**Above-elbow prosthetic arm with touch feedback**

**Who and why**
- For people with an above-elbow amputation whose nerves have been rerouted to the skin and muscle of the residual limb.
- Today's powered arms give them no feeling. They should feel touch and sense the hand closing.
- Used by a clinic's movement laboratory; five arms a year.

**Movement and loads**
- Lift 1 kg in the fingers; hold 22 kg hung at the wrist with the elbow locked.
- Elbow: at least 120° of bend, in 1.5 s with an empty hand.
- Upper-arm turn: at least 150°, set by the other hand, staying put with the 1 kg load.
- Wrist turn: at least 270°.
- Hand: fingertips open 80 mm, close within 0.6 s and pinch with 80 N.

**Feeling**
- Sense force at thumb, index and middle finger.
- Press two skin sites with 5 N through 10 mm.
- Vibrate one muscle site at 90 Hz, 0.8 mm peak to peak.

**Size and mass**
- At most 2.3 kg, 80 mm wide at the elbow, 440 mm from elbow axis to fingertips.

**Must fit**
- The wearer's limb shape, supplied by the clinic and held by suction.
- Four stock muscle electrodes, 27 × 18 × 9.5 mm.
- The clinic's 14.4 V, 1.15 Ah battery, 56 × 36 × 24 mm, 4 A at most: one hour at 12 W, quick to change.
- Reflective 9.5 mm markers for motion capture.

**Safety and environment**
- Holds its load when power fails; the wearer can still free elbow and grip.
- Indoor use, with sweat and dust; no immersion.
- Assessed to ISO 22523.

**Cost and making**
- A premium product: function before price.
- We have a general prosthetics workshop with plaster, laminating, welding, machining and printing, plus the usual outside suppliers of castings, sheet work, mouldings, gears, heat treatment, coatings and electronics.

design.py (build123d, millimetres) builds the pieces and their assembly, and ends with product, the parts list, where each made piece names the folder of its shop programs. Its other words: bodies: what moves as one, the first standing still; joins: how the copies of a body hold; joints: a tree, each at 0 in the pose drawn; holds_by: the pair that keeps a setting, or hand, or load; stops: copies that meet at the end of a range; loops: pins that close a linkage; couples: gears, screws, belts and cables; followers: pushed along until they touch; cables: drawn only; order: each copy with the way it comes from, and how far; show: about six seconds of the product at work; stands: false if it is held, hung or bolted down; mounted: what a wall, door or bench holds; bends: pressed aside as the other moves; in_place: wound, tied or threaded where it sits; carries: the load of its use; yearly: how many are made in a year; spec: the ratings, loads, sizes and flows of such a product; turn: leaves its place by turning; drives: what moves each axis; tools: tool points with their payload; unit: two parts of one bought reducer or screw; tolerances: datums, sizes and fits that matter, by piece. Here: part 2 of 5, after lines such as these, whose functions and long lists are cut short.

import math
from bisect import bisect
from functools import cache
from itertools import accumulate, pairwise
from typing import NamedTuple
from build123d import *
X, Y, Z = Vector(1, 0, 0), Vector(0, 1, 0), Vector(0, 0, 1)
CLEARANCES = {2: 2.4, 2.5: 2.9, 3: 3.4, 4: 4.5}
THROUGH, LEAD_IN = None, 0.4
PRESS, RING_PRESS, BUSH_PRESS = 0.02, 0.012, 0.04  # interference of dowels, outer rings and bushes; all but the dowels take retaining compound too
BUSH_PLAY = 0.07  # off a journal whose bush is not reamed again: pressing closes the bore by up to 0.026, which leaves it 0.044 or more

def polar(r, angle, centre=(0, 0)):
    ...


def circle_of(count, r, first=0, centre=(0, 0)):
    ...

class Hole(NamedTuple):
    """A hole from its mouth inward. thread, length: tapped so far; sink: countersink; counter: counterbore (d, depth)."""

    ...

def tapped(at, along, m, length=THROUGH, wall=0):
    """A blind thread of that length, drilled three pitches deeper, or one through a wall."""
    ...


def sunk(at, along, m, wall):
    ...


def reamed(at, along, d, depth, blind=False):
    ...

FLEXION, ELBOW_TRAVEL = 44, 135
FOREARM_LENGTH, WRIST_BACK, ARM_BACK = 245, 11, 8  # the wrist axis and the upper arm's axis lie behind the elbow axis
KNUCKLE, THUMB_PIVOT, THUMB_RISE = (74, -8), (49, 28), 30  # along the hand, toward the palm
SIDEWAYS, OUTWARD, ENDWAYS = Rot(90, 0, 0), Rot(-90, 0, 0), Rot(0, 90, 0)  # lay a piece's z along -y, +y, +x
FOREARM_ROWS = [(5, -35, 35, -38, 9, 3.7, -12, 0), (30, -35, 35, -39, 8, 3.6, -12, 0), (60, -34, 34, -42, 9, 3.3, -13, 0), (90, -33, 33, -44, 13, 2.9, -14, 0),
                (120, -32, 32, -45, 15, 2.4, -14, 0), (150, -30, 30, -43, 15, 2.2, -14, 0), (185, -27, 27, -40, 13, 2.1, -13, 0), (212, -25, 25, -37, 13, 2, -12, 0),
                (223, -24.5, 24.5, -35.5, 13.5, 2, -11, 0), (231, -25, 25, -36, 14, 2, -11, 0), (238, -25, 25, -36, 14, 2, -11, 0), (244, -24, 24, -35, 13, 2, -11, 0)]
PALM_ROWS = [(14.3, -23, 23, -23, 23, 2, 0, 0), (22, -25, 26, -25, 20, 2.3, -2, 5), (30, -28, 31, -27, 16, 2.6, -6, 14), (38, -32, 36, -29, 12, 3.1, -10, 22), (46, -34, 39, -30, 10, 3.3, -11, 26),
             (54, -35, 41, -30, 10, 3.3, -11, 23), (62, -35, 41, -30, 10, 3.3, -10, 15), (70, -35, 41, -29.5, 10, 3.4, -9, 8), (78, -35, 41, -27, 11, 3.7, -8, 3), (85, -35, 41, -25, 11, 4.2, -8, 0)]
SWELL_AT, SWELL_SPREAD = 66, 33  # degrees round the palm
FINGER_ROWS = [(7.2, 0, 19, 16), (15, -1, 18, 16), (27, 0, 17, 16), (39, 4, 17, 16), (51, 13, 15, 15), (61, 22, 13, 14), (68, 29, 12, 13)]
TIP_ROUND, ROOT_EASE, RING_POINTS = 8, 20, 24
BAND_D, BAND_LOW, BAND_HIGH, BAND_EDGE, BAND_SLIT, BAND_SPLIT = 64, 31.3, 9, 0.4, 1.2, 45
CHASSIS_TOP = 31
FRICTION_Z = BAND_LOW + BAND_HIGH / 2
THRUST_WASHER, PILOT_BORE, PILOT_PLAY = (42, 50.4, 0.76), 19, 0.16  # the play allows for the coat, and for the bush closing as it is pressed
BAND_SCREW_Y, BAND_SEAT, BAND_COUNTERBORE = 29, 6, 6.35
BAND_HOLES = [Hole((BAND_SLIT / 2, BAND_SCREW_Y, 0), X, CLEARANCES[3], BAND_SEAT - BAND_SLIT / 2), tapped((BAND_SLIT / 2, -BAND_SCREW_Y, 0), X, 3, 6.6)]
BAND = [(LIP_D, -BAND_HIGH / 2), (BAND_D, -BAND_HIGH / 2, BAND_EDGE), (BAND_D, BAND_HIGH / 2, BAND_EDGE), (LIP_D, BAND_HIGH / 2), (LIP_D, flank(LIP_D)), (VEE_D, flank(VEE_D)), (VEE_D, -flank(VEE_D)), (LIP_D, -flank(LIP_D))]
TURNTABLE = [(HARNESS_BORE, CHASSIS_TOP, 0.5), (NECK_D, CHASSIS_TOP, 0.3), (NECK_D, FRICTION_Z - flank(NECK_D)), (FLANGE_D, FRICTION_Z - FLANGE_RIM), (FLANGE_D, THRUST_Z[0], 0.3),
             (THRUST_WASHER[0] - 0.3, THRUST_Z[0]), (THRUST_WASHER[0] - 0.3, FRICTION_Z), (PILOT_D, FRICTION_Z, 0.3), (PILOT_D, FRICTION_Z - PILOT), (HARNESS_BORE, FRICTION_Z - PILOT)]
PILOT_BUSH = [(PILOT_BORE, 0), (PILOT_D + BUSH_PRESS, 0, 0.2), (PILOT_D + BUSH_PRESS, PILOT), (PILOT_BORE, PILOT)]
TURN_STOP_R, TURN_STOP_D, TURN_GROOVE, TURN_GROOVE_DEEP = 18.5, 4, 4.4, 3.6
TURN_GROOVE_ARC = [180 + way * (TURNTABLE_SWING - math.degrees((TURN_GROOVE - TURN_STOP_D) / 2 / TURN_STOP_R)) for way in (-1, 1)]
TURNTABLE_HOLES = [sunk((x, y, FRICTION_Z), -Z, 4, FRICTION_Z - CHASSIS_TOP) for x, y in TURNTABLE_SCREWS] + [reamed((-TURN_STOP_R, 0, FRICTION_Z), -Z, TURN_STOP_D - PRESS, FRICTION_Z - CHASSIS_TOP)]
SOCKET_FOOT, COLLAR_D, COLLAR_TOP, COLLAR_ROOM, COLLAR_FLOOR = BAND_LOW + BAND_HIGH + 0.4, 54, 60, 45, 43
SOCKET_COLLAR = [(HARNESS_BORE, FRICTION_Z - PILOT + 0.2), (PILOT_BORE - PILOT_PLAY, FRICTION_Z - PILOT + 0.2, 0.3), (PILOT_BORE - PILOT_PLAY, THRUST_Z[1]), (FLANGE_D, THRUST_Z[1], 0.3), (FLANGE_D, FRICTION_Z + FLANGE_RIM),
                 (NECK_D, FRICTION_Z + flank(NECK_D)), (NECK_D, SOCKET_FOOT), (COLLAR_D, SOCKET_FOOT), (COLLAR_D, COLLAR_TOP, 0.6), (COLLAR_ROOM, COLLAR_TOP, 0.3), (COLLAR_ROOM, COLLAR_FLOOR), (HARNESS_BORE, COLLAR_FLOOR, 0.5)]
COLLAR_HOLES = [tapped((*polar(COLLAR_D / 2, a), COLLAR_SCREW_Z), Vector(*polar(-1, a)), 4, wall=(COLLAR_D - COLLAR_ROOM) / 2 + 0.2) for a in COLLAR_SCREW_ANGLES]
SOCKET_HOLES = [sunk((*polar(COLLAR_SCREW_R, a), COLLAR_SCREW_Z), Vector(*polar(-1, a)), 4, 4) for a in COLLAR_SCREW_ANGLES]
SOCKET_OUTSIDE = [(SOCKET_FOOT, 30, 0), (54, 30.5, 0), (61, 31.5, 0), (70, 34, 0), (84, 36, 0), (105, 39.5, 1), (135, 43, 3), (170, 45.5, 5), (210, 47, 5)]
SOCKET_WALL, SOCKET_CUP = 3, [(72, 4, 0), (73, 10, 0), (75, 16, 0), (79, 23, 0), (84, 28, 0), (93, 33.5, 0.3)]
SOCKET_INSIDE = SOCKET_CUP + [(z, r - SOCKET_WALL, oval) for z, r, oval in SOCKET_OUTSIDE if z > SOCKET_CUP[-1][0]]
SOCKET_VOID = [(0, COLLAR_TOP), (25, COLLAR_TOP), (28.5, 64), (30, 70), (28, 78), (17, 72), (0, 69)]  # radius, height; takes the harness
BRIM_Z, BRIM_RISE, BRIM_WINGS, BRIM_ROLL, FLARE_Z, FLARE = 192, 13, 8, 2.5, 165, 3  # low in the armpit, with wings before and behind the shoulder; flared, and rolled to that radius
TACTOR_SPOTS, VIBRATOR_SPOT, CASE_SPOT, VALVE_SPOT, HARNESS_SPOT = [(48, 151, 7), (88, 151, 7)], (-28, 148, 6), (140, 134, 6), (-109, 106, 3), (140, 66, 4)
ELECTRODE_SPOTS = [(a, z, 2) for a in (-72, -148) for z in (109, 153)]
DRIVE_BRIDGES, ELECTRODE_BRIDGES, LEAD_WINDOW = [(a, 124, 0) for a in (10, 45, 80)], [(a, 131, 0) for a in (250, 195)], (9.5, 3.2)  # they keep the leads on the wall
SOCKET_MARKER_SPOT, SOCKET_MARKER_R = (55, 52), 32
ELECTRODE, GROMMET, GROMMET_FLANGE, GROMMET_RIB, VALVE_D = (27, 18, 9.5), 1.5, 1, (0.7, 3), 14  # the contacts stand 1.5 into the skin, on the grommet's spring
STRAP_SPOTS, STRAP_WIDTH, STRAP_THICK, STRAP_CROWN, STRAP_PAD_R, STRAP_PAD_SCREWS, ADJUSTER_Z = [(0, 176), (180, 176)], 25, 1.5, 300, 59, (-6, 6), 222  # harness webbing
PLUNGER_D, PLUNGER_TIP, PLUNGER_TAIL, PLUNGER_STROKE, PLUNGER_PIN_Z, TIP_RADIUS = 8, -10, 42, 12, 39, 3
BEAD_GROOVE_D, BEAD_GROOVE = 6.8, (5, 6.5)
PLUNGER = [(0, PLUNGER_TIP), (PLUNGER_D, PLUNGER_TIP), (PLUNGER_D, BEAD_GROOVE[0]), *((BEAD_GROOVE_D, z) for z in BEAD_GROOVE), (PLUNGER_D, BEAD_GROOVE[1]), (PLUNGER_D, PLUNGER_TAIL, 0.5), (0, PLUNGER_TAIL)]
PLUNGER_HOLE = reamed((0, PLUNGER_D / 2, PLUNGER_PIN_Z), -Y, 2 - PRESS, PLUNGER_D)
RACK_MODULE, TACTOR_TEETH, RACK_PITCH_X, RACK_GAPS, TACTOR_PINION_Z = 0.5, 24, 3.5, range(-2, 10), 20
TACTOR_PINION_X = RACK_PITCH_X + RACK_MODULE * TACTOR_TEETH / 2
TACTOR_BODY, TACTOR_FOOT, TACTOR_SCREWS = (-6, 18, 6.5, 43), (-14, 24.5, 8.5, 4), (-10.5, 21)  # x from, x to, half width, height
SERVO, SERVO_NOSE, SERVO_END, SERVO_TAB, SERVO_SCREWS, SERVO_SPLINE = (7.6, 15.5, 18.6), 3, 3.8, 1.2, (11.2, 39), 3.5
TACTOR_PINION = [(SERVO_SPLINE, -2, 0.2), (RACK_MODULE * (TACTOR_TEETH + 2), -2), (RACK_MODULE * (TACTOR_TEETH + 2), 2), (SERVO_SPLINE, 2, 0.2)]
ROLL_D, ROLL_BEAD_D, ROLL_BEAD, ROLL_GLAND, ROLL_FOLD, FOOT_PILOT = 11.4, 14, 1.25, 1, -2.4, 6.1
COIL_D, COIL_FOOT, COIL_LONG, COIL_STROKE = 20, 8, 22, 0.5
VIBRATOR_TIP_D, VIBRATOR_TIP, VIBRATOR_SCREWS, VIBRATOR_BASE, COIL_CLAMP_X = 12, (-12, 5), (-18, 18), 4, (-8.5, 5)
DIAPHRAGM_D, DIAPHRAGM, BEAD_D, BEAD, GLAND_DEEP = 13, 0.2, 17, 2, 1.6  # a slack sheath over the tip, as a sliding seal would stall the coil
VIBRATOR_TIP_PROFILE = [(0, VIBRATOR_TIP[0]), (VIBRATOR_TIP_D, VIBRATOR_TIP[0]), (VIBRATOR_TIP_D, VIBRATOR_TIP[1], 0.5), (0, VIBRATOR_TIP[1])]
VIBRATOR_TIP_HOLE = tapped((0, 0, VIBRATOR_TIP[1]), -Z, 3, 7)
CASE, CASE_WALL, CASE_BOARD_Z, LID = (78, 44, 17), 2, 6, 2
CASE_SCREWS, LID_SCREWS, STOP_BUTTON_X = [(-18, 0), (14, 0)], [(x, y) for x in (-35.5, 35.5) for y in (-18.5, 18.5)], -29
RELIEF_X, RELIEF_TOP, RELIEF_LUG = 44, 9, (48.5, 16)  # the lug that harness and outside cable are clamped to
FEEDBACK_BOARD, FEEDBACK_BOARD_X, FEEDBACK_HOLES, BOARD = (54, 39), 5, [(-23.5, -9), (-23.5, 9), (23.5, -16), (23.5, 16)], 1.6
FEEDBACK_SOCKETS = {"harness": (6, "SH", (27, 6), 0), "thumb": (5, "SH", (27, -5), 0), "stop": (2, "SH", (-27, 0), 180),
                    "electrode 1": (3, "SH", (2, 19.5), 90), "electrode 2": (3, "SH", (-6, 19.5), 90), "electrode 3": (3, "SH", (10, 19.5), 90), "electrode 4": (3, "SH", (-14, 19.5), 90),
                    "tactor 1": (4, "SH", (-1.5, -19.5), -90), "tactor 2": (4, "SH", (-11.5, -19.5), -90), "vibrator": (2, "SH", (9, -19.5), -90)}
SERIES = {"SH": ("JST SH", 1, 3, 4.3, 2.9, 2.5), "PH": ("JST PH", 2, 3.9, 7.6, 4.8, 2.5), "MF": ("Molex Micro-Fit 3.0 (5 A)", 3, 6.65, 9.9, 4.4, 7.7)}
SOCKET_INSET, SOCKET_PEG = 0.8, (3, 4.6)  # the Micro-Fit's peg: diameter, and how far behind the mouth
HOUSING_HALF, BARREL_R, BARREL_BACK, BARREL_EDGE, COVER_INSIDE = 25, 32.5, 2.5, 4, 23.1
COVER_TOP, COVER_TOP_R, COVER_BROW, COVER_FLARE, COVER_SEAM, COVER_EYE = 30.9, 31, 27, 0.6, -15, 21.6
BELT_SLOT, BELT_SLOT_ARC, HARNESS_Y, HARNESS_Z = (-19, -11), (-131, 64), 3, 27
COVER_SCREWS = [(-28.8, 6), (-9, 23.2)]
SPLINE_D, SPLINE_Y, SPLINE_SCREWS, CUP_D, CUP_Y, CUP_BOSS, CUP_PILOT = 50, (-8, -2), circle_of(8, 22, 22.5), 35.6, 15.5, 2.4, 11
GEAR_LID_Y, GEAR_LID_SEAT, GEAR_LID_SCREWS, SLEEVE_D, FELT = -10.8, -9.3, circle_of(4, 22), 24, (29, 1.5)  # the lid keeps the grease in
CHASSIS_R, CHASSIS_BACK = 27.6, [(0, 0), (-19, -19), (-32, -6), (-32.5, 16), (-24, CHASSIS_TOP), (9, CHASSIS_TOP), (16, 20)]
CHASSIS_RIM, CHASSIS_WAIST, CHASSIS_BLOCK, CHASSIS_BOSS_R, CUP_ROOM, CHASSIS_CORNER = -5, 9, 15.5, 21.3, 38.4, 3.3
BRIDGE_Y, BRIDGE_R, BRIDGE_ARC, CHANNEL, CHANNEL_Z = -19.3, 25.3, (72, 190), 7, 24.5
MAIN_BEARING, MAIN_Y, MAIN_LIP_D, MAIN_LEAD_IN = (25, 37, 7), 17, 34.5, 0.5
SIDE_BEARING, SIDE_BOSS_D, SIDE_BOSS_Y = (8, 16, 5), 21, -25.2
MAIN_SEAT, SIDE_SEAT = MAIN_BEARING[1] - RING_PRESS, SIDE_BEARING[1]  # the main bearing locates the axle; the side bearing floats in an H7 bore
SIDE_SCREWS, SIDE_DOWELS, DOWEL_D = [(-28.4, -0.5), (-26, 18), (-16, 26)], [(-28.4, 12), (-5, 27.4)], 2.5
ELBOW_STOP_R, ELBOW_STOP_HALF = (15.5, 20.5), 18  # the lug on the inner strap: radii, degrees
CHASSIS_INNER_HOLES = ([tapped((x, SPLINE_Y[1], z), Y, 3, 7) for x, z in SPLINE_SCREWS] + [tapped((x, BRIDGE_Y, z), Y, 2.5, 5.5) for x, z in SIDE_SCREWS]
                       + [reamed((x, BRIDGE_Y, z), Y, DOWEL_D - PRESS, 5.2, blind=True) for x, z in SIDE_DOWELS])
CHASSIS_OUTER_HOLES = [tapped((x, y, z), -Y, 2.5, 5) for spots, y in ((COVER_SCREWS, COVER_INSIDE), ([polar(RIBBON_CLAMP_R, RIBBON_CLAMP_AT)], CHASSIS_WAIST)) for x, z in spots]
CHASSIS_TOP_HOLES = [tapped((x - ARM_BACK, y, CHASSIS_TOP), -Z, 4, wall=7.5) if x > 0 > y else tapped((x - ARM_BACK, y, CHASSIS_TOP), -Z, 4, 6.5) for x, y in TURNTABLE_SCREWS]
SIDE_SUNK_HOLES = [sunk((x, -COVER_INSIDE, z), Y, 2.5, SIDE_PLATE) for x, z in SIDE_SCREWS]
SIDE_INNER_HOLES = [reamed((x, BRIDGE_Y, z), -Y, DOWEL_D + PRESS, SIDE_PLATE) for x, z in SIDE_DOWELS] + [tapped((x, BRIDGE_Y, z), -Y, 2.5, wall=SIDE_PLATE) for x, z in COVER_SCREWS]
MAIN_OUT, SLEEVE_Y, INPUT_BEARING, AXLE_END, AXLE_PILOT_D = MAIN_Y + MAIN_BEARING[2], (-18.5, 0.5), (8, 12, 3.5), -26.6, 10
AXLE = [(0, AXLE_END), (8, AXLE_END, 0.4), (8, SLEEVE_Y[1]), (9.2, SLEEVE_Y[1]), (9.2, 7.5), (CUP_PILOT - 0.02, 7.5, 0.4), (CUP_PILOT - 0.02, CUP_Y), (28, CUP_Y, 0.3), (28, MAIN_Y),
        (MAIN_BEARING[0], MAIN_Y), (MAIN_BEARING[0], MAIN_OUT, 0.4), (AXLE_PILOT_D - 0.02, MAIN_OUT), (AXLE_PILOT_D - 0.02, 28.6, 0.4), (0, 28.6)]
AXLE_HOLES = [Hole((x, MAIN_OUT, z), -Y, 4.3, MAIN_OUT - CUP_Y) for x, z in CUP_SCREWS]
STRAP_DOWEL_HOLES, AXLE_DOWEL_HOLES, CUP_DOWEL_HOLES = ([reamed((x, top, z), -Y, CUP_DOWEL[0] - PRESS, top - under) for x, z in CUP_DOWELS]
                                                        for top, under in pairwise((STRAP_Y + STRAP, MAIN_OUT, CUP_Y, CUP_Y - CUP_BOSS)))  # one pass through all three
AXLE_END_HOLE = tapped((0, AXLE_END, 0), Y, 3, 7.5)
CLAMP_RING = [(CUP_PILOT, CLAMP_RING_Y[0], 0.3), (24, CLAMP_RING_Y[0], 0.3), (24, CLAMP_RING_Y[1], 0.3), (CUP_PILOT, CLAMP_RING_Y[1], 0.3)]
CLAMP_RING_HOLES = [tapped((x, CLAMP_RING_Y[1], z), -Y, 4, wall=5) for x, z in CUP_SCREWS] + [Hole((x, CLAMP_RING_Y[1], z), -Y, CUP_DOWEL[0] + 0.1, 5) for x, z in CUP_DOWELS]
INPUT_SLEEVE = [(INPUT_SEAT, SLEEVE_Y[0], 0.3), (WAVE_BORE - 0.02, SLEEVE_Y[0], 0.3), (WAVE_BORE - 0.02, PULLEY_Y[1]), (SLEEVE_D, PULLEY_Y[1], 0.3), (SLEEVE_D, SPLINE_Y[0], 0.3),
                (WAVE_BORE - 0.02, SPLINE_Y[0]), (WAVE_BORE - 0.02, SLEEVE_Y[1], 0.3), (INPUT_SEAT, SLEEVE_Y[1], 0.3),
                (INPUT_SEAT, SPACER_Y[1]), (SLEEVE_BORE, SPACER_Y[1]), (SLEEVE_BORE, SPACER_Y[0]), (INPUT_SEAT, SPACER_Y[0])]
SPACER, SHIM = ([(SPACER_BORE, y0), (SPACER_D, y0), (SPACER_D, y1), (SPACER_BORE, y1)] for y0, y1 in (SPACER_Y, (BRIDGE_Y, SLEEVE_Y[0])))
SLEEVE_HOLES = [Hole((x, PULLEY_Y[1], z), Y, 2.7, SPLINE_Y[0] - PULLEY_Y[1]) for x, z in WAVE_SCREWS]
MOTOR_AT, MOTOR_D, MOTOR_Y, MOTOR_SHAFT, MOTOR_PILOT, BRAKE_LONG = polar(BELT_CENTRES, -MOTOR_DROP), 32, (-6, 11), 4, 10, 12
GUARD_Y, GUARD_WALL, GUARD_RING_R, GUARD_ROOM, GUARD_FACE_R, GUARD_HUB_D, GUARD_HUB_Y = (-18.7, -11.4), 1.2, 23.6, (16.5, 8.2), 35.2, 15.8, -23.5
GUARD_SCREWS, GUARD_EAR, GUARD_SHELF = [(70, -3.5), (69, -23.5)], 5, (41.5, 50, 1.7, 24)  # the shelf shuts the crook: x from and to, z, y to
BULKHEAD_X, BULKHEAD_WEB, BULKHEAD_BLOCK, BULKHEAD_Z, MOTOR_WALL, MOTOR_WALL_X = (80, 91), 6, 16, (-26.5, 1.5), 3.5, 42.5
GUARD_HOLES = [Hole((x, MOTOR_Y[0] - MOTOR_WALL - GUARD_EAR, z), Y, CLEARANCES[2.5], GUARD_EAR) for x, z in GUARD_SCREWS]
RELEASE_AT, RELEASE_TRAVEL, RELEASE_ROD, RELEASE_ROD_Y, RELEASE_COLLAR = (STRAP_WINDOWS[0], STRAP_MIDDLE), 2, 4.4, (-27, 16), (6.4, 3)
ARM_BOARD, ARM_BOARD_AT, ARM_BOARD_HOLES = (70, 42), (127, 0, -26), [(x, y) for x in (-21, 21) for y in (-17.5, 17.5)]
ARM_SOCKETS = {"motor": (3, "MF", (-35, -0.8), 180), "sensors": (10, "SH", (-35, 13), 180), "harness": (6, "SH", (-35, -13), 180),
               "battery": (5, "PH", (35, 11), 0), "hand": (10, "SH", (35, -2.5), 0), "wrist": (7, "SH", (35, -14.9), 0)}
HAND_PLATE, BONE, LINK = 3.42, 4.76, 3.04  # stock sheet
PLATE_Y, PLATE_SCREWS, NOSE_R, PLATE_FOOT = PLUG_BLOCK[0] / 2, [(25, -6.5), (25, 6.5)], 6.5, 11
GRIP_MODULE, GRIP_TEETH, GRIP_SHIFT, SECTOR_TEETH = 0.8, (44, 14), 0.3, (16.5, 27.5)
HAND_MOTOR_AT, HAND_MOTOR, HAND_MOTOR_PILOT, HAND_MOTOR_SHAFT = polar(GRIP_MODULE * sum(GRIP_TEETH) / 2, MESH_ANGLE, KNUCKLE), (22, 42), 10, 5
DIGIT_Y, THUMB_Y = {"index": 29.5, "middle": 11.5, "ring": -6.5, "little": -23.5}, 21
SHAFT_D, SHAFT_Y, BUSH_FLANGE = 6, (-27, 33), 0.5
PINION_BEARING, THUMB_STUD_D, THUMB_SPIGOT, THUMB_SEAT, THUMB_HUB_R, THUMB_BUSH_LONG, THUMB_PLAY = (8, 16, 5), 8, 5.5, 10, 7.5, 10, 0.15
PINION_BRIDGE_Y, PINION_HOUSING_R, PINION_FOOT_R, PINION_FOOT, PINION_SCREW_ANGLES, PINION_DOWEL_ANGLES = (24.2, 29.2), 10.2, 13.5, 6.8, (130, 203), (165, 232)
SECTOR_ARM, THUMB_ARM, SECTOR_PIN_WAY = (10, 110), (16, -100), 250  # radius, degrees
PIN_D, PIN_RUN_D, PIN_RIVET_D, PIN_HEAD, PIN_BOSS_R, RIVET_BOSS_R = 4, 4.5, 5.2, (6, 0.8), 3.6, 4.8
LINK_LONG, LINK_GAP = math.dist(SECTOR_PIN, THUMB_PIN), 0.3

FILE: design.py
BONE_HOLES = [reamed((0, 0, BONE / 2), -Z, SHAFT_D, BONE), reamed((0, NOSE_R, 0), -Y, 2 - PRESS, 2 * NOSE_R)]
rivet_hole = lambda spot: Hole((*spot, BONE / 2), -Z, PIN_D, BONE, sink=PIN_RIVET_D, reamed=True)
SECTOR_HOLES = [reamed((0, 0, BONE / 2), -Z, SHAFT_D, BONE), rivet_hole(polar(*SECTOR_ARM)), reamed((*polar(NOSE_R + 2, SECTOR_PIN_WAY), 0), Vector(*polar(-1, SECTOR_PIN_WAY)), DOWEL_D - PRESS, 2 * NOSE_R + 6)]
THUMB_LEVER = polar(THUMB_ARM[0], THUMB_ARM[1] - THUMB_RISE)
THUMB_BONE_HOLES = [reamed((0, 0, BONE / 2), -Z, THUMB_SEAT, BONE), rivet_hole(THUMB_LEVER)]
LINK_HOLES = [reamed((x, 0, LINK), -Z, PIN_RUN_D, LINK) for x in (0, LINK_LONG)]
# Bones: circles along them (x, y, radius), and the holes that key the rubber
keys = lambda *spots: [Hole((*spot, BONE / 2), -Z, 3, BONE) for spot in spots]
FINGER_BONE, FINGER_KEYS = [(0, 0, NOSE_R), (16, -1, 5.8), (28, 0.3, 5.4), (39, 4, 5), (51, 13, 4.2), (61, 22, 3)], keys((16, -1), (28, 0.3), (39, 4), (51, 13))
STUB_BONE, STUB_KEYS = [(0, 0, NOSE_R), (13, 1.5, 5), (20, 4, 4)], keys((13, 1.5), (20, 4))
THUMB_BONE, THUMB_KEYS = [(*THUMB_LEVER, RIVET_BOSS_R), (0, 0, THUMB_HUB_R), (38, 0, 5.4), (57, -0.5, 3.4)], keys((17, 0), (30, 0), (46, -0.3))
GRIP_PINION_Y, GRIP_PINION_WIDE, GRIP_PINION_ENDS, GRIP_PINION_D = 18.5, 5.5, (-2.3, 14.5), GRIP_MODULE * (GRIP_TEETH[1] + 2 + 2 * GRIP_SHIFT)
GRIP_JOURNALS, GRIP_SHOULDER = (PINION_BEARING[0] - BUSH_PLAY, PINION_BEARING[0]), PINION_BRIDGE_Y[0] - GRIP_PINION_Y
GRIP_PINION = [(HAND_MOTOR_SHAFT, GRIP_PINION_ENDS[0], 0.3), (GRIP_JOURNALS[0], GRIP_PINION_ENDS[0], 0.2), (GRIP_JOURNALS[0], 0), (GRIP_PINION_D, 0), (GRIP_PINION_D, GRIP_PINION_WIDE), (9.4, GRIP_PINION_WIDE),
               (9.4, GRIP_SHOULDER), (GRIP_JOURNALS[1], GRIP_SHOULDER), (GRIP_JOURNALS[1], GRIP_PINION_ENDS[1], 0.3), (HAND_MOTOR_SHAFT, GRIP_PINION_ENDS[1], 0.2)]
GRIP_PINION_HOLE = reamed((0, GRIP_JOURNALS[1] / 2, PINION_BRIDGE_Y[1] - GRIP_PINION_Y + 1.1), -Y, 2, GRIP_JOURNALS[1])  # the pin also keeps the bearing on its journal
PIN_SHOULDER = LINK + LINK_GAP + 0.1
LINK_PIN = [(0, -BONE), (PIN_RIVET_D, -BONE), (PIN_D, (PIN_RIVET_D - PIN_D) / 2 - BONE), (PIN_D, 0), (PIN_RUN_D - 0.03, 0), (PIN_RUN_D - 0.03, PIN_SHOULDER), (PIN_HEAD[0], PIN_SHOULDER),
            (PIN_HEAD[0], PIN_SHOULDER + PIN_HEAD[1], 0.2), (0, PIN_SHOULDER + PIN_HEAD[1])]
THUMB_JOURNAL = THUMB_BUSH_LONG + 2 * THUMB_PLAY
THUMB_AXLE = [(0, 0.2 - HAND_PLATE), (THUMB_SPIGOT - 0.01, 0.2 - HAND_PLATE, 0.2), (THUMB_SPIGOT - 0.01, 0), (THUMB_STUD_D - BUSH_PLAY, 0), (THUMB_STUD_D - BUSH_PLAY, THUMB_JOURNAL), (9.6, THUMB_JOURNAL),
              (9.6, THUMB_JOURNAL + 1, 0.3), (0, THUMB_JOURNAL + 1)]  # it stands on the drive plate, and bone and link both pull within its length
THUMB_AXLE_HOLE = tapped((0, 0, 0.2 - HAND_PLATE), Z, 4, 9)
THUMB_BALL_R, THUMB_BALL_BACK, SOCKET_RIM, SOCKET_FLAT, SOCKET_LEAN = 12.5, 6.5, 2.5, 36, (45, 14)  # the ball's socket: degrees up from the hand's axis, and toward the thumb side
GAUGE, FINGER_GAUGE, THUMB_GAUGE, FINGER_PAD = (6, 4.6, 1.2), (*FINGER_BONE[:2], 7.8), (*THUMB_BONE[1:3], 32.5), (59, 27.5)  # a gauge lies between two circles of its bone, so far from the first
KNUCKLE_Y, KNUCKLE_R, KNUCKLE_STRAIGHT, KNUCKLE_END = 3, 15, 16, (10, 33)  # a drum that rounds off to that radius, so far from the middle of the hand
KNUCKLE_WALL, KNUCKLE_WRAP = 1.2, 114  # degrees to each side of the fingers

# ---------------------------------------------------------------- Outside cable and motion-capture gear
CABLE_D, BRACKET_TURN, BRACKET_X, BRACKET_TOP, BRACKET_Y = 3.5, 45, (3.5, 20.5), 31, (9, 21)
BRACKET_FOOT = [(15, 6), (30, 12), (30, 30), (15, 30)]
JAW, JAW_X, JAW_GROOVE_Y, JAW_SCREW_Y, JAW_LIP, JAW_PILOT = (7.5, 12, 6), (7.3, 16.7), 3, -2.5, 1, 7.6
JAW_GROOVE_D = CABLE_D - 0.3  # it squeezes the cable's sheath
JAW_HOLE = Hole((0, JAW_SCREW_Y, JAW[2]), -Z, 2.4, JAW[2])
CLIP_X, CLIP_WIDE, CLIP_BORE, CLIP_WALL, CLIP_TURN, CLIP_OPEN, CLIP_LUG, CLIP_EYE = 17, 9, 18, 2, -28, 55, (18.5, 9), 14.2
CONNECTOR_D, CLIP_SEAT = 5, 18.6  # the clip lies in a seat in the rubber, which keeps it from sliding and turning
CLIP_HOLES = [reamed((CLIP_EYE, 0, CLIP_WIDE), -Z, CONNECTOR_D, CLIP_WIDE), tapped((CLIP_EYE, CLIP_LUG[1] / 2, CLIP_WIDE / 2), -Y, 2, wall=2.4)]
MARKER_D, MARKER_HIGH, MARKER_FOOT = 9.5, 6.2, 7
ARM_PLATE_X, ARM_PLATE_HALF, ARM_PLATE_OUT, ARM_PLATE_TURN, PLATE_THICK = (83, 149), 22, 35.5, -8, 2.5
ARM_MARKERS, ARM_TAPES, ARM_TAPE_END = [(145.2, 6), (120, -17), (88, -6), (88.5, 18.2)], [(123.8, 141.4), (92.5, 116.2)], 170
HAND_PLATE_X, HAND_PLATE_Y, HAND_PLATE_Z, HAND_MARKERS = (23, 63), (-12, 32), -35, [(59, 28), (56, -6), (29, 4)]
PALM_TAPE = [(74, 1), (71, -6), (66, -12), (28, -25), (33, -34), (57, -34), (75, -22), (76, -9)]
FINGER_TAPE, THUMB_TAPE, FINGER_MARKER, THUMB_MARKER = (27, 51), (28, 57), 56, 50  # along the digit
CHEEK_TAPE, CHEEK_CABLE_Z, CHEEK_CABLE_LEAN = [(9, 10), (4, 14.5), (-4, 12), (-12, -9), (3, -16), (13, 3)], 5.5, 12


# ---------------------------------------------------------------- Features
def drill(holes):
    """Sinks the holes into the part that is being built."""
    for h in holes:
        mouth = h.thread or h.d
        steps = [(h.sink / 2, -0.3), (h.sink / 2, 0), (mouth / 2, (h.sink - mouth) / 2)] if h.sink else [(mouth / 2, 0)]
        if h.counter:
            steps = [(h.counter[0] / 2, 0), (h.counter[0] / 2, h.counter[1]), (mouth / 2, h.counter[1])]
        if h.thread and h.blind:
            steps += [(mouth / 2, h.length), (h.d / 2, h.length)]
        steps += [((h.d if h.blind else mouth) / 2, h.depth), (0, h.depth)]
        half = Face(Wire.make_polygon([(r, 0, s) for r, s in [(0, steps[0][1]), *steps]]))
        add(Plane(h.at, z_dir=h.along) * Solid.revolve(half, 360, Axis.Z), mode=Mode.SUBTRACT)


def spot_faces(holes):
    """Room above countersunk heads that lie under a curved face."""
    return [Hole(Vector(h.at) - h.along * 2, h.along, h.sink, 2) for h in holes]


def corners(profile):
    """Radius and place of each corner of a turned profile, with its chamfers."""
    points, out = [Vector(p[0] / 2, p[1]) for p in profile], []
    for k, (p, given) in enumerate(zip(points, profile)):
        out += [p + (points[(k + way) % len(points)] - p).normalized() * given[2] for way in (-1, 1)] if len(given) > 2 else [p]
    return [(p.X, p.Y) for p in out]


def shape(points, radius=0):
    """A sketch through the points, with rounded corners."""
    with BuildSketch() as s:
        Polygon(*(points if sum(a[0] * b[1] - a[1] * b[0] for a, b in pairwise([*points, points[0]])) > 0 else points[::-1]), align=None)
        if radius:
            fillet(s.vertices(), radius)
    return s.sketch


def disc(d, centre=(0, 0)):
    with BuildSketch() as s, Locations(centre):
        Circle(d / 2)
    return s.sketch


def window(x0, x1, y0, y1, radius=0):
    return shape([(x0, y0), (x1, y0), (x1, y1), (x0, y1)], radius)


def square(side, centre=(0, 0), radius=0):
    return window(*(c + way * side / 2 for c in centre for way in (-1, 1)), radius)


def fan(r, first, last):
    return shape([(0, 0), *(polar(1.2 * r, first + (last - first) * k / 6) for k in range(7))])


def chain(circles):
    """Circles (x, y, radius) with tangent webs from each to the next."""
    with BuildSketch() as s:
        for x, y, r in circles:
            add(disc(2 * r, (x, y)))
        for a, b in pairwise(circles):
            heading, spread = math.degrees(math.atan2(b[1] - a[1], b[0] - a[0])), math.degrees(math.acos((a[2] - b[2]) / math.dist(a[:2], b[:2])))
            add(shape([polar(c[2], heading + way * spread, c) for c, way in ((a, 1), (b, 1), (b, -1), (a, -1))]))
    return s.sketch


def blended(sketch, radius):
    """The sketch with a radius in each inside corner."""
    face, hollow = sketch.face(), []
    for v in face.vertices():
        inside = sum(face.is_inside(Vector(v) + Vector(*polar(0.1, a))) for a in range(3, 360, 10))
        if inside > 19:
            hollow.append(v)
    return face.fillet_2d(radius, hollow)


def turn(profile, axis=Axis.Z, mode=Mode.ADD):
    """Revolves a profile of diameters, places and chamfers."""
    plane = Plane.XZ if axis == Axis.Z else Plane.XY if axis == Axis.Y else Plane.YX
    revolve((plane * shape(corners(profile))).faces(), axis, mode=mode)


def across(sketch, y0, y1, mode=Mode.ADD):
    """Extrudes a sketch in x and z between two values of y."""
    return extrude(Plane.XZ.offset(-y0) * sketch, y1 - y0, dir=Y, mode=mode)


def upward(sketch, z0, z1, mode=Mode.ADD):
    return extrude(Plane.XY.offset(z0) * sketch, z1 - z0, dir=Z, mode=mode)


def along(sketch, x0, x1, mode=Mode.ADD):
    """Extrudes a sketch in y and z between two values of x."""
    return extrude(Plane.YZ.offset(x0) * sketch, x1 - x0, dir=X, mode=mode)


def teeth(module, count, shift=0.0, backlash=0.05):
    """An involute wheel of 20 degrees, with a tooth on +x."""
    pitch = module * count / 2
    base, root, tip = pitch * math.cos(math.radians(20)), pitch + module * (shift - 1.25), pitch + module * (shift + 1)
    involute = lambda r: math.tan(a := math.acos(min(base / r, 1))) - a
    half = lambda r: math.degrees((math.pi / 2 + 2 * shift * math.tan(math.radians(20)) - backlash / module) / count + involute(pitch) - involute(r))
    low, edges = max(base, root), []
    foot = half(low) + (math.degrees(0.12 * module / root) if low > root else 0)
    for k in range(count):
        a, after = k * 360 / count, (k + 1) * 360 / count
        for way in (-1, 1):
            edges.append(Edge.make_three_point_arc(*(polar(r, a + way * half(r)) for r in (low, (low + tip) / 2, tip))))
            if low > root:
                edges.append(Edge.make_line(polar(root, a + way * foot), polar(low, a + way * half(low))))
        edges.append(Edge.make_three_point_arc(*(polar(tip, a + way * half(tip)) for way in (-1, 0, 1))))
        edges.append(Edge.make_three_point_arc(*(polar(root, b) for b in (a + foot, (a + after) / 2, after - foot))))
    face = Face(Wire(edges))
    return face if face.normal_at().Z > 0 else -face


def hob(module, count, z0, z1, shift=0.0):
    """Cuts the tooth gaps of a wheel between two heights."""
    upward(disc(module * (count + 6)) - teeth(module, count, shift), z0, z1, Mode.SUBTRACT)


def flowing(rows, places):
    """Rows at these values of their first figure, on smooth curves that never overshoot."""
    rates = [[(v - u) / (b[0] - a[0]) for u, v in zip(a, b)] for a, b in pairwise(rows)]
    slopes = [rates[0], *([2 * p * q / (p + q) if p * q > 0 else 0 for p, q in zip(a, b)] for a, b in pairwise(rates)), rates[-1]]
    out = []
    for s in places:
        k = min(max(bisect([r[0] for r in rows], s) - 1, 0), len(rows) - 2)
        h = rows[k + 1][0] - rows[k][0]
        t = (s - rows[k][0]) / h
        out.append([(1 + 2 * t) * (1 - t) ** 2 * a + t * (1 - t) ** 2 * h * p + t * t * (3 - 2 * t) * b + t * t * (t - 1) * h * q for a, b, p, q in zip(rows[k], rows[k + 1], slopes[k], slopes[k + 1])])
    return out


def spaced(first, last, count):
    return [first + (last - first) * k / (count - 1) for k in range(count)]


def outline_point(row, angle):
    """Where the section of a limb lies, so many degrees from +y toward +z."""
    x, y0, y1, z0, z1, n, mid, swell = row
    c, s = polar(1, angle)
    full = (abs(c) ** n + abs(s) ** n) ** (1 / n)
    ray = Vector(0, (y1 - y0) / 2 * c / full, (z1 - mid if s > 0 else mid - z0) * s / full)
    off = (math.degrees(math.atan2(ray.Z, ray.Y)) - SWELL_AT + 180) % 360 - 180
    return Vector(x, (y0 + y1) / 2, mid) + ray + ray.normalized() * swell * math.exp(-((off / SWELL_SPREAD) ** 2))


def lofted(grid, grow=0.0, past=0.0):
    """A smooth solid through rings of points, grown along its normals; its flat ends run on by past."""
    wires, last = [], len(grid) - 1
    for i, ring in enumerate(grid):
        ahead, points = (ring[len(ring) // 4] - ring[0]).cross(ring[len(ring) // 2] - ring[0]).normalized(), []
        for j, p in enumerate(ring):
            normal = (ring[(j + 1) % len(ring)] - ring[j - 1]).cross(grid[min(i + 1, last)][j] - grid[max(i - 1, 0)][j]).normalized()
            if i in (0, last):
                normal = (normal - ahead * normal.dot(ahead)) / (1 - normal.dot(ahead) ** 2)
            points.append(p + normal * grow + ahead * past * ((i == last) - (i == 0)))
        wires.append(Wire(Edge.make_spline(points, periodic=True, parameters=list(range(len(points) + 1)))))
    return Solid.make_loft(wires)


def limb(rows, count, points, first, grow, past):
    stations = flowing(rows, spaced(rows[0][0], rows[-1][0], count))
    return lofted([[outline_point(row, first + k * 360 / points) for k in range(points)] for row in stations], grow, past)


@cache
def forearm_skin(grow=0.0, past=0.0):
    return limb(FOREARM_ROWS, 36, 32, 90, grow, past)


@cache
def palm_skin(grow=0.0, past=0.0):
    return limb(PALM_ROWS, 15, 36, 200, grow, past)


def spine(rows):
    """A digit's rows, each led by its distance along the digit."""
    return [(s, *row) for s, row in zip(accumulate((math.dist(a[:2], b[:2]) for a, b in pairwise(rows)), initial=rows[0][0]), rows)]


def station(rows, s):
    """The plane across a digit at s (z toward the tip, x toward the palm), with the thickness and width there."""
    before, (_, x, y, thick, wide), after = flowing(spine(rows), (s - 3, s, s + 3))
    lean = math.degrees(math.atan2(after[2] - before[2], after[1] - before[1]))
    ahead = Vector(*polar(1, lean * min(1, (s - rows[0][0]) / ROOT_EASE)))
    return Plane((x, y, 0), x_dir=Z.cross(ahead), z_dir=ahead), thick, wide


def digit_ring(rows, s, size=1.0):
    plane, thick, wide = station(rows, s)
    return [plane.from_local_coords((thick * c, wide * d)) for c, d in circle_of(RING_POINTS, size / 2, 90)]


def pair_ring(s):
    """The ring round the index and the middle finger together."""
    ring, half, q = digit_ring(FINGER_ROWS, s), (DIGIT_Y["index"] - DIGIT_Y["middle"]) / 2, RING_POINTS // 4
    bridge = lambda p, way: [p + Z * (way * z) for z in spaced(half, -half, 9)]
    return [*(p + Z * half for p in ring[:q]), *bridge(ring[q], 1), *(p - Z * half for p in ring[q + 1:3 * q]), *bridge(ring[3 * q], -1), *(p + Z * half for p in ring[3 * q + 1:])]


def digit_skin(rows):
    end = spine(rows)[-1][0] - TIP_ROUND
    shaft = [digit_ring(rows, s) for s in spaced(rows[0][0], end, round((end - rows[0][0]) / 4))]
    return lofted(shaft + [digit_ring(rows, end + TIP_ROUND * math.sin(math.radians(a)), math.cos(math.radians(a))) for a in (20, 38, 54, 68, 78, 85)])


def socket_wall(rows, angle, z, out=0.0):
    _, r, oval = flowing(rows, [z])[0]
    return Vector(*polar(r + oval * math.cos(math.radians(2 * angle)) + out, angle), z)


def on_socket(spot):
    """A place that lies square to the socket's wall: z outward, x down the arm (a tactor's x points up)."""
    angle, z, lift = spot
    wall = lambda turn=0, rise=0: socket_wall(SOCKET_OUTSIDE, angle + turn, z + rise)
    up = wall(rise=8) - wall(rise=-8)
    normal = (wall(turn=1) - wall(turn=-1)).cross(up).normalized()
    return Plane(wall() + normal * lift, x_dir=up if spot in TACTOR_SPOTS else -up, z_dir=normal).location


def upright(spot, r):
    """A place beside the socket, parallel to its axis: z outward, x down the arm."""
    return Rot(0, 0, spot[0]) * Pos(r, 0, spot[1]) * ENDWAYS


def gauge_plane(a, b, distance):
    """On a bone's edge: x toward the tip, z off the edge."""
    normal = math.degrees(math.atan2(b[1] - a[1], b[0] - a[0]) + math.acos((a[2] - b[2]) / math.dist(a[:2], b[:2])))
    return Plane((*polar(distance, normal - 90, polar(a[2], normal, a)), 0), x_dir=(*polar(1, normal - 90), 0), z_dir=(*polar(1, normal), 0))


def socket_size(ways, series):
    _, pitch, over, deep, high, _ = SERIES[series]
    return deep, (ways - 1) * pitch + over, high


def mouth(socket):
    """A board socket's place on its board: x out of the mouth."""
    return Pos(*socket[2], BOARD) * Rot(0, 0, socket[3]) * Pos(-SOCKET_INSET, 0, 0)


# ---------------------------------------------------------------- Socket and turntable
def socket_ring(point):
    points = [point(a) for a in range(-90, 270, 15)]
    return Wire(Edge.make_spline(points, periodic=True, parameters=list(range(len(points) + 1))))


def flared(angle, share, turn):
    """A point of the brim: so far up the flare, and so many degrees over the roll from the outside to the inside."""
    c, s = polar(1, angle)
    half = SOCKET_WALL / 2 + (BRIM_ROLL - SOCKET_WALL / 2) * share**2
    out, up = polar(half, turn)
    top = BRIM_Z + BRIM_RISE * s + BRIM_WINGS * c * c
    return socket_wall(SOCKET_INSIDE, angle, FLARE_Z + (top - FLARE_Z) * share + up, FLARE * share**2 + half + out)


def electrode_outline(more):
    return window(-ELECTRODE[0] / 2 - more, ELECTRODE[0] / 2 + more, -ELECTRODE[1] / 2 - more, ELECTRODE[1] / 2 + more, 4 + more)


def make_socket():
    level = lambda rows, z, out=0.0: socket_ring(lambda a: socket_wall(rows, a, z, out))
    shares = (0, 0.35, 0.65, 0.85)
    brim = [*((share, 0) for share in shares), *((1, turn) for turn in range(0, 181, 45)), *((share, 180) for share in shares[::-1])]
    rings = ([level(SOCKET_OUTSIDE, z) for z in spaced(SOCKET_FOOT, FLARE_Z, 16)[:-1]] + [socket_ring(lambda a: flared(a, *step)) for step in brim]
             + [level(SOCKET_INSIDE, z) for z in spaced(FLARE_Z, SOCKET_CUP[-1][0], 9)[1:-1] + [row[0] for row in SOCKET_CUP[::-1]]])
    x0, x1, half, _ = TACTOR_FOOT
    pads = ([(spot, window(x0 - 1, x1 + 1, -half - 1, half + 1, 4)) for spot in TACTOR_SPOTS] + [(spot, electrode_outline(GROMMET + 2)) for spot in ELECTRODE_SPOTS]
            + [(VIBRATOR_SPOT, window(-23, 23, -14, 14, 8)), (CASE_SPOT, window(-26, 22, -12, 12, 6)), (VALVE_SPOT, disc(VALVE_D + 7))])
    pilots = ([(on_socket(spot), (x, 0), 1.8, FOOT_PILOT) for spot in TACTOR_SPOTS for x in TACTOR_SCREWS] + [(on_socket(VIBRATOR_SPOT), (x, 0), 1.8, FOOT_PILOT) for x in VIBRATOR_SCREWS]
              + [(on_socket(CASE_SPOT), spot, 1.8, 5.5) for spot in CASE_SCREWS] + [(upright(spot, STRAP_PAD_R), (0, y), 2.3, 8.6) for spot in STRAP_SPOTS for y in STRAP_PAD_SCREWS])
    wide, high = LEAD_WINDOW
    with BuildPart() as bosses:
        for spot, pad in pads:
            extrude(on_socket(spot) * pad, -12)
        for spot in STRAP_SPOTS:
            extrude(upright(spot, STRAP_PAD_R) * window(-7, 7, -11, 11, 4), -16)
        extrude(upright(SOCKET_MARKER_SPOT, SOCKET_MARKER_R) * disc(12), -8)
        for spot in DRIVE_BRIDGES + ELECTRODE_BRIDGES:
            extrude(on_socket(spot) * SIDEWAYS * (window(-wide / 2 - 1.5, wide / 2 + 1.5, -6, high + 1.5, 1.5) - window(-wide / 2, wide / 2, -7, high)), 2, both=True)
        add(Solid.make_loft([level(SOCKET_OUTSIDE, z, -SOCKET_WALL / 2) for z in spaced(SOCKET_FOOT, BRIM_Z, 12)]), mode=Mode.SUBTRACT)
    with BuildPart() as p:
        add(Solid.make_loft(rings))
        add(bosses.part)
        turn([(2 * r, z) for r, z in SOCKET_VOID], mode=Mode.SUBTRACT)
        upward(disc(COLLAR_D + 0.2), SOCKET_FOOT, COLLAR_TOP, Mode.SUBTRACT)
        for spot in ELECTRODE_SPOTS:
            extrude(on_socket(spot) * electrode_outline(GROMMET + 0.1), -12, mode=Mode.SUBTRACT)
        for spot, d, gland, deep in [(spot, PLUNGER_D, ROLL_BEAD_D + 0.6, ROLL_GLAND) for spot in TACTOR_SPOTS] + [(VIBRATOR_SPOT, DIAPHRAGM_D, BEAD_D + 0.8, GLAND_DEEP)]:
            extrude(on_socket(spot) * disc(d + 1), -14, mode=Mode.SUBTRACT)
            extrude(on_socket(spot) * disc(gland), -deep, mode=Mode.SUBTRACT)
        for spot in TACTOR_SPOTS:  # the bore that the fold rolls in; the lip under it keeps the skin out
            extrude(on_socket(spot) * disc(ROLL_D + 0.1), ROLL_FOLD - PLUNGER_STROKE / 2 - 0.3, mode=Mode.SUBTRACT)
        for pad, spot, d, depth in pilots:  # blind, to keep the suction
            extrude(pad * disc(d, spot), -depth, mode=Mode.SUBTRACT)
        extrude(on_socket(VALVE_SPOT) * disc(VALVE_D + 0.2), -12, mode=Mode.SUBTRACT)
        extrude(on_socket(HARNESS_SPOT) * disc(10), -12, mode=Mode.SUBTRACT)
        drill(SOCKET_HOLES + spot_faces(SOCKET_HOLES))
    return p.part

def make_socket_collar():
    with BuildPart() as p:
        turn(SOCKET_COLLAR)
        with BuildSketch(Plane.XY.offset(FRICTION_Z)):
            with BuildLine(mode=Mode.PRIVATE) as swing:
                CenterArc((0, 0), TURN_STOP_R, TURN_GROOVE_ARC[0], TURN_GROOVE_ARC[1] - TURN_GROOVE_ARC[0])
            SlotArc(swing.edge(), TURN_GROOVE)
        extrude(amount=TURN_GROOVE_DEEP, mode=Mode.SUBTRACT)
        drill(COLLAR_HOLES)
    return p.part


def make_friction_band():
    with BuildPart() as p:
        turn(BAND)
        split(bisect_by=Plane.YZ.offset(BAND_SLIT / 2))
        along(disc(BAND_COUNTERBORE, (BAND_SCREW_Y, 0)), BAND_SEAT, BAND_D / 2, Mode.SUBTRACT)
        drill(BAND_HOLES)
    return p.part


def make_turntable():
    with BuildPart() as p:
        turn(TURNTABLE)
        drill(TURNTABLE_HOLES)
    return p.part


def thrust_blank():
    return disc(THRUST_WASHER[1]) - disc(THRUST_WASHER[0])


def make_thrust_washer():
    with BuildPart() as p:
        upward(thrust_blank(), 0, THRUST_WASHER[2])
    return p.part


def make_pilot_bush():
    with BuildPart() as p:
        turn(PILOT_BUSH)
    return p.part


# ---------------------------------------------------------------- Tactors, vibrator, feedback case
def make_tactor_housing():
    x0, x1, half, high = TACTOR_BODY
    with BuildPart() as p:
        upward(window(*TACTOR_FOOT[:2], -TACTOR_FOOT[2], TACTOR_FOOT[2], 3), 0, TACTOR_FOOT[3])
        upward(window(x0, x1, -half, half, 1.5), 0, high)
        upward(disc(ROLL_BEAD_D), 0, BEAD_GROOVE[1] + 2)
        upward(disc(ROLL_D - 2 * DIAPHRAGM), 0, BEAD_GROOVE[1] + 0.5, Mode.SUBTRACT)
        upward(disc(PLUNGER_D + 0.3), 0, high, Mode.SUBTRACT)
        across(disc(RACK_MODULE * (TACTOR_TEETH + 2) + 0.8, (TACTOR_PINION_X, TACTOR_PINION_Z)), -2.5, half, Mode.SUBTRACT)  # the pinion's room, which the servo shuts
        across(window(TACTOR_PINION_X - SERVO[0] / 2 - 0.2, TACTOR_PINION_X + SERVO[0] / 2 + 0.2, TACTOR_PINION_Z - SERVO_END - 0.2, TACTOR_PINION_Z - SERVO_END + SERVO[2] + 0.2), 2.5, half, Mode.SUBTRACT)
        across(window(-1.2, 1.2, PLUNGER_PIN_Z - PLUNGER_STROKE - 1, PLUNGER_PIN_Z + 1), -half, half, Mode.SUBTRACT)
        drill([Hole((x, 0, TACTOR_FOOT[3]), -Z, 2.5, TACTOR_FOOT[3]) for x in TACTOR_SCREWS] + [Hole((TACTOR_PINION_X, half, z), -Y, 1.8, 7) for z in SERVO_SCREWS])
    return p.part


def make_tactor_plunger():
    slope, pitch = math.tan(math.radians(20)), math.pi * RACK_MODULE
    with BuildPart() as p:
        turn(PLUNGER)
        fillet(p.edges().sort_by(Axis.Z)[0], TIP_RADIUS)
        with BuildSketch() as gaps, Locations(*[(RACK_PITCH_X, TACTOR_PINION_Z + k * pitch) for k in RACK_GAPS]):
            add(shape([(x, way * (pitch / 4 + 0.025 + x * slope)) for x, way in ((-1.25 * RACK_MODULE, -1), (1, -1), (1, 1), (-1.25 * RACK_MODULE, 1))]))
        across(gaps.sketch, -PLUNGER_D, PLUNGER_D, Mode.SUBTRACT)
        drill([PLUNGER_HOLE])
    return p.part


def make_tactor_pinion():
    with BuildPart() as p:
        turn(TACTOR_PINION)
        hob(RACK_MODULE, TACTOR_TEETH, -2, 2)
    return p.part


def make_vibrator_bracket():
    r, top = COIL_D / 2 + 3, COIL_FOOT + 13
    with BuildPart() as p:
        upward(window(-22, 22, -r, r, 8), 0, VIBRATOR_BASE)
        upward(disc(2 * r - 0.4), 0, top)
        upward(window(*COIL_CLAMP_X, 0, r + 7, 1.5), COIL_FOOT + 4, top)
        upward(disc(COIL_D), VIBRATOR_BASE, top, Mode.SUBTRACT)
        upward(disc(VIBRATOR_TIP_D + 0.6), 0, VIBRATOR_BASE, Mode.SUBTRACT)
        upward(window(-0.75, 0.75, 0, r + 7), COIL_FOOT + 4, top, Mode.SUBTRACT)  # the slit that the screw draws shut
        upward(window(-r, r, 0, r + 7), COIL_FOOT + 2.8, COIL_FOOT + 4, Mode.SUBTRACT)
        drill([Hole((x, 0, VIBRATOR_BASE), -Z, 2.5, VIBRATOR_BASE) for x in VIBRATOR_SCREWS] + [Hole((x, r + 3.5, top - 4.5), X if x < 0 else -X, d, abs(x)) for x, d in zip(COIL_CLAMP_X, (1.8, 2.5))])
    return p.part


def make_vibrator_tip():
    with BuildPart() as p:
        turn(VIBRATOR_TIP_PROFILE)
        fillet(p.edges().sort_by(Axis.Z)[0], TIP_RADIUS)
        drill([VIBRATOR_TIP_HOLE])
    return p.part


FEEDBACK_PLACE = Pos(FEEDBACK_BOARD_X, 0, CASE_BOARD_Z)
RELIEF_Y = {name: FEEDBACK_SOCKETS[name][2][1] for name in ("harness", "thumb")}
RELIEF_JAWS = [Pos(RELIEF_X, y, RELIEF_TOP) * Rot(0, 0, 180 * (y > 0)) * Pos(0, -JAW_GROOVE_Y, 0) for y in RELIEF_Y.values()]


def plug_slots(play):
    """One slot in each wall that plugs pass through."""
    for facing, wall in ((0, CASE[0] / 2), (90, CASE[1] / 2), (-90, CASE[1] / 2)):
        sides = [(Rot(0, 0, -facing) * Pos(FEEDBACK_BOARD_X + x, y)).position.Y + side * (socket_size(ways, series)[1] / 2 + play)
                 for ways, series, (x, y), faces in FEEDBACK_SOCKETS.values() if faces == facing for side in (-1, 1)]
        yield Rot(0, 0, facing) * window(wall - CASE_WALL, wall, min(sides), max(sides))


def make_feedback_case():
    x, y, high = CASE[0] / 2, CASE[1] / 2, CASE[2]
    posts = [(FEEDBACK_BOARD_X + u, v) for u, v in FEEDBACK_HOLES]
    with BuildPart() as p:
        upward(window(-x, x, -y, y, 4), 0, high)
        upward(window(CASE_WALL - x, x - CASE_WALL, CASE_WALL - y, y - CASE_WALL, 2), CASE_WALL, high, Mode.SUBTRACT)
        for spot in LID_SCREWS:
            upward(disc(6, spot), 0, high)
        for spot in posts:
            upward(disc(5, spot), 0, CASE_BOARD_Z)
        upward(window(x - CASE_WALL, RELIEF_LUG[0], -RELIEF_LUG[1], RELIEF_LUG[1], 1.5), 0, RELIEF_TOP)
        for slot in plug_slots(0.5):
            upward(slot, CASE_BOARD_Z + BOARD - 0.6, high, Mode.SUBTRACT)
        for cable_y in RELIEF_Y.values():
            along(disc(JAW_GROOVE_D, (cable_y, RELIEF_TOP)), x, RELIEF_LUG[0], Mode.SUBTRACT)
        drill([Hole((jaw * Pos(0, JAW_SCREW_Y, 0)).position, -Z, 1.8, JAW_PILOT) for jaw in RELIEF_JAWS])
        drill([Hole((*spot, high), -Z, 1.8, 7) for spot in LID_SCREWS] + [Hole((*spot, CASE_BOARD_Z), -Z, 1.8, CASE_BOARD_Z) for spot in posts] + [Hole((*spot, CASE_WALL), -Z, 2.5, CASE_WALL) for spot in CASE_SCREWS])
    return p.part


def make_feedback_lid():
    with BuildPart() as p:
        upward(window(-CASE[0] / 2, CASE[0] / 2, -CASE[1] / 2, CASE[1] / 2, 4), 0, LID)
        chamfer(p.edges().group_by(Axis.Z)[-1], 0.8)
        for tongue in plug_slots(0.2):  # closes the slot above the plugs
            upward(tongue, CASE_BOARD_Z + BOARD + 4 - CASE[2], 0)
        drill([Hole((*spot, LID), -Z, 2.5, LID) for spot in LID_SCREWS] + [Hole((STOP_BUTTON_X, 0, LID), -Z, 10.2, LID)])
    return p.part


def bare_board(size, holes, pegs=()):
    with BuildPart() as p:
        upward(window(-size[0] / 2, size[0] / 2, -size[1] / 2, size[1] / 2, 1), 0, BOARD)
        drill([Hole((*spot, BOARD), -Z, d, BOARD) for spots, d in ((holes, 2.7), (pegs, SOCKET_PEG[0])) for spot in spots])
    return p.part


def make_feedback_board():
    return bare_board(FEEDBACK_BOARD, FEEDBACK_HOLES)


def make_arm_board():
    *_, mouth, facing = ARM_SOCKETS["motor"]
    return bare_board(ARM_BOARD, ARM_BOARD_HOLES, [polar(-SOCKET_INSET - SOCKET_PEG[1], facing, mouth)])


# ---------------------------------------------------------------- Elbow
def chassis_outline():
    return blended(disc(2 * CHASSIS_R) + shape(CHASSIS_BACK), 2 * CHASSIS_CORNER)


def harness_channel():
    return window(-ARM_BACK - 6, 20, HARNESS_Y - CHANNEL / 2, HARNESS_Y + CHANNEL / 2, CHASSIS_CORNER)


def make_elbow_chassis():
    outline, boss = chassis_outline(), disc(2 * CHASSIS_BOSS_R)
    ribs = [chain([(x / 2, z / 2, 4), (x, z, 3.2)]) for x, z in COVER_SCREWS]
    with BuildPart() as p:
        across(outline, CHASSIS_RIM, CHASSIS_WAIST)
        across((outline & fan(50, *BRIDGE_ARC)) - disc(2 * BRIDGE_R), BRIDGE_Y, CHASSIS_RIM)
        across(blended((outline & fan(50, 68, 174)) + boss + ribs[0], CHASSIS_CORNER), CHASSIS_WAIST, CHASSIS_BLOCK)
        across(blended(boss + ribs, CHASSIS_CORNER), CHASSIS_BLOCK, COVER_INSIDE)
        across(boss, COVER_INSIDE, HOUSING_HALF)
        turn([(0, CHASSIS_RIM), (SPLINE_D, CHASSIS_RIM), (SPLINE_D, SPLINE_Y[1]), (CUP_ROOM, SPLINE_Y[1]), (CUP_ROOM, MAIN_Y - MAIN_LEAD_IN), (MAIN_SEAT, MAIN_Y - MAIN_LEAD_IN, MAIN_LEAD_IN), (MAIN_SEAT, MAIN_OUT),
              (MAIN_LIP_D, MAIN_OUT), (MAIN_LIP_D, HOUSING_HALF), (0, HOUSING_HALF)], Axis.Y, Mode.SUBTRACT)
        upward(harness_channel(), CHANNEL_Z, CHASSIS_TOP, Mode.SUBTRACT)
        drill(CHASSIS_INNER_HOLES + CHASSIS_OUTER_HOLES + CHASSIS_TOP_HOLES)
    return p.part


def make_elbow_side_plate():
    front, back = ELBOW_TRAVEL - 90 + ELBOW_STOP_HALF, 270 - ELBOW_STOP_HALF  # the edges that the stop lug meets
    web = shape([(0, 0), polar(23, front), (7, 30), (-22.5, 30), (-32, 16), (-31.6, 3), (-30.6, -4), polar(23, back)])
    with BuildPart() as p:
        across(blended(web + disc(SIDE_BOSS_D + 4), 2.5), -COVER_INSIDE, BRIDGE_Y)
        across(disc(SIDE_BOSS_D), SIDE_BOSS_Y, -COVER_INSIDE)
        turn([(0, SIDE_BOSS_Y), (SIDE_SEAT, SIDE_BOSS_Y), (SIDE_SEAT, BRIDGE_Y - LEAD_IN), (SIDE_SEAT + 2 * LEAD_IN, BRIDGE_Y), (0, BRIDGE_Y)], Axis.Y, Mode.SUBTRACT)
        drill(SIDE_SUNK_HOLES + SIDE_INNER_HOLES)
    return p.part


def make_elbow_axle():
    with BuildPart() as p:
        turn(AXLE, Axis.Y)
        drill([*AXLE_HOLES, *AXLE_DOWEL_HOLES, AXLE_END_HOLE])
    return p.part


def make_clamp_ring():
    with BuildPart() as p:
        turn(CLAMP_RING, Axis.Y)
        drill(CLAMP_RING_HOLES)
    return p.part


def make_input_sleeve():
    with BuildPart() as p:
        turn(INPUT_SLEEVE, Axis.Y)
        drill(SLEEVE_HOLES)
    return p.part


def make_bearing_spacer():
    with BuildPart() as p:
        turn(SPACER, Axis.Y)
    return p.part


def make_bearing_shim():
    with BuildPart() as p:
        turn(SHIM, Axis.Y)
    return p.part


def make_gear_lid():
    with BuildPart() as p:
        turn([(FELT[0] + 0.2, GEAR_LID_Y), (SPLINE_D - 0.4, GEAR_LID_Y), (SPLINE_D - 0.4, SPLINE_Y[0]), (CUP_D + 0.8, SPLINE_Y[0]), (CUP_D + 0.8, SPLINE_Y[0] - 0.4), (SLEEVE_D + 1, SPLINE_Y[0] - 0.4),
              (SLEEVE_D + 1, GEAR_LID_Y + FELT[1]), (FELT[0] + 0.2, GEAR_LID_Y + FELT[1])], Axis.Y)
        for spots, floor in ((SPLINE_SCREWS, SPLINE_Y[0]), (GEAR_LID_SCREWS, GEAR_LID_SEAT)):
            for x, z in spots:
                across(chain([(x, z, 3), (1.2 * x, 1.2 * z, 3.2)]), GEAR_LID_Y, floor, Mode.SUBTRACT)
        drill([Hole((x, GEAR_LID_SEAT, z), Y, CLEARANCES[3], SPLINE_Y[0] - GEAR_LID_SEAT) for x, z in GEAR_LID_SCREWS])
    return p.part


def make_belt_guard():
    """A ring round the large pulley, a tunnel that takes the belt through the covers' slot, and the release rod's guide."""
    y0, y1 = GUARD_Y
    tunnel = lambda wall: chain([(0, 0, GUARD_ROOM[0] + wall), (*MOTOR_AT, GUARD_ROOM[1] + wall)])
    seat, inside, (x0, x1, z, reach) = MOTOR_Y[0] - MOTOR_WALL, BELT_SLOT[0], GUARD_SHELF
    with BuildPart() as p:
        across(tunnel(GUARD_WALL) + disc(2 * (GUARD_RING_R + GUARD_WALL)), y0, y1)
        across(tunnel(GUARD_WALL) - disc(2 * GUARD_FACE_R), inside - GUARD_WALL, y0)
        across(disc(GUARD_HUB_D + 2 * GUARD_WALL, MOTOR_AT), GUARD_HUB_Y - GUARD_WALL, y0)
        for spot in GUARD_SCREWS:
            across(chain([(*MOTOR_AT, 4), (*spot, 3)]), seat - GUARD_EAR, y1)
            across(disc(6, spot), y1, seat)
        across(window(x0, x1, MOTOR_AT[1], z), y0, y1)
        across(window(x0, x1, z, z + GUARD_WALL), y0, reach)
        across(tunnel(0) + disc(2 * GUARD_RING_R), inside, y1, Mode.SUBTRACT)
        across(disc(GUARD_HUB_D, MOTOR_AT), GUARD_HUB_Y, y0, Mode.SUBTRACT)
        across(square(RELEASE_ROD + 0.5 + 2 * GUARD_WALL, RELEASE_AT, 1), inside - GUARD_WALL, RELEASE_ROD_Y[1] - RELEASE_COLLAR[1])
        across(square(RELEASE_ROD + 0.5, RELEASE_AT), *RELEASE_ROD_Y, Mode.SUBTRACT)
        drill(GUARD_HOLES)
    return p.part


def elbow_body(wall, half):
    """The elbow housing's outside, or with a wall its room: a barrel that runs up into the turntable's circle."""
    r, top = BARREL_R - wall, COVER_TOP + wall
    with BuildPart() as p:
        across(chain([(-BARREL_BACK, 0, r), (-ARM_BACK, 34, r)]), -half, half)
        fillet([e for e in p.edges() if abs(abs(e.center().Y) - half) < 0.01], BARREL_EDGE - wall)
        if not wall:
            upward(disc(100), COVER_BROW, top)
        flare = COVER_TOP_R - wall
        envelope = shape([(0, -40), (flare + 20 * COVER_FLARE, -40), (flare + 20 * COVER_FLARE, COVER_BROW - 20), (flare, COVER_BROW - wall / 2), (flare, top), (0, top)])
        revolve((Plane.XZ.shift_origin((-ARM_BACK, 0, 0)) * envelope).faces(), Axis((-ARM_BACK, 0, 0), Z), mode=Mode.INTERSECT)
    return p.part


COVER_HOLES = {side: [sunk((x, side * HOUSING_HALF, z), -side * Y, 2.5, HOUSING_HALF - COVER_INSIDE) for x, z in COVER_SCREWS] for side in (1, -1)}
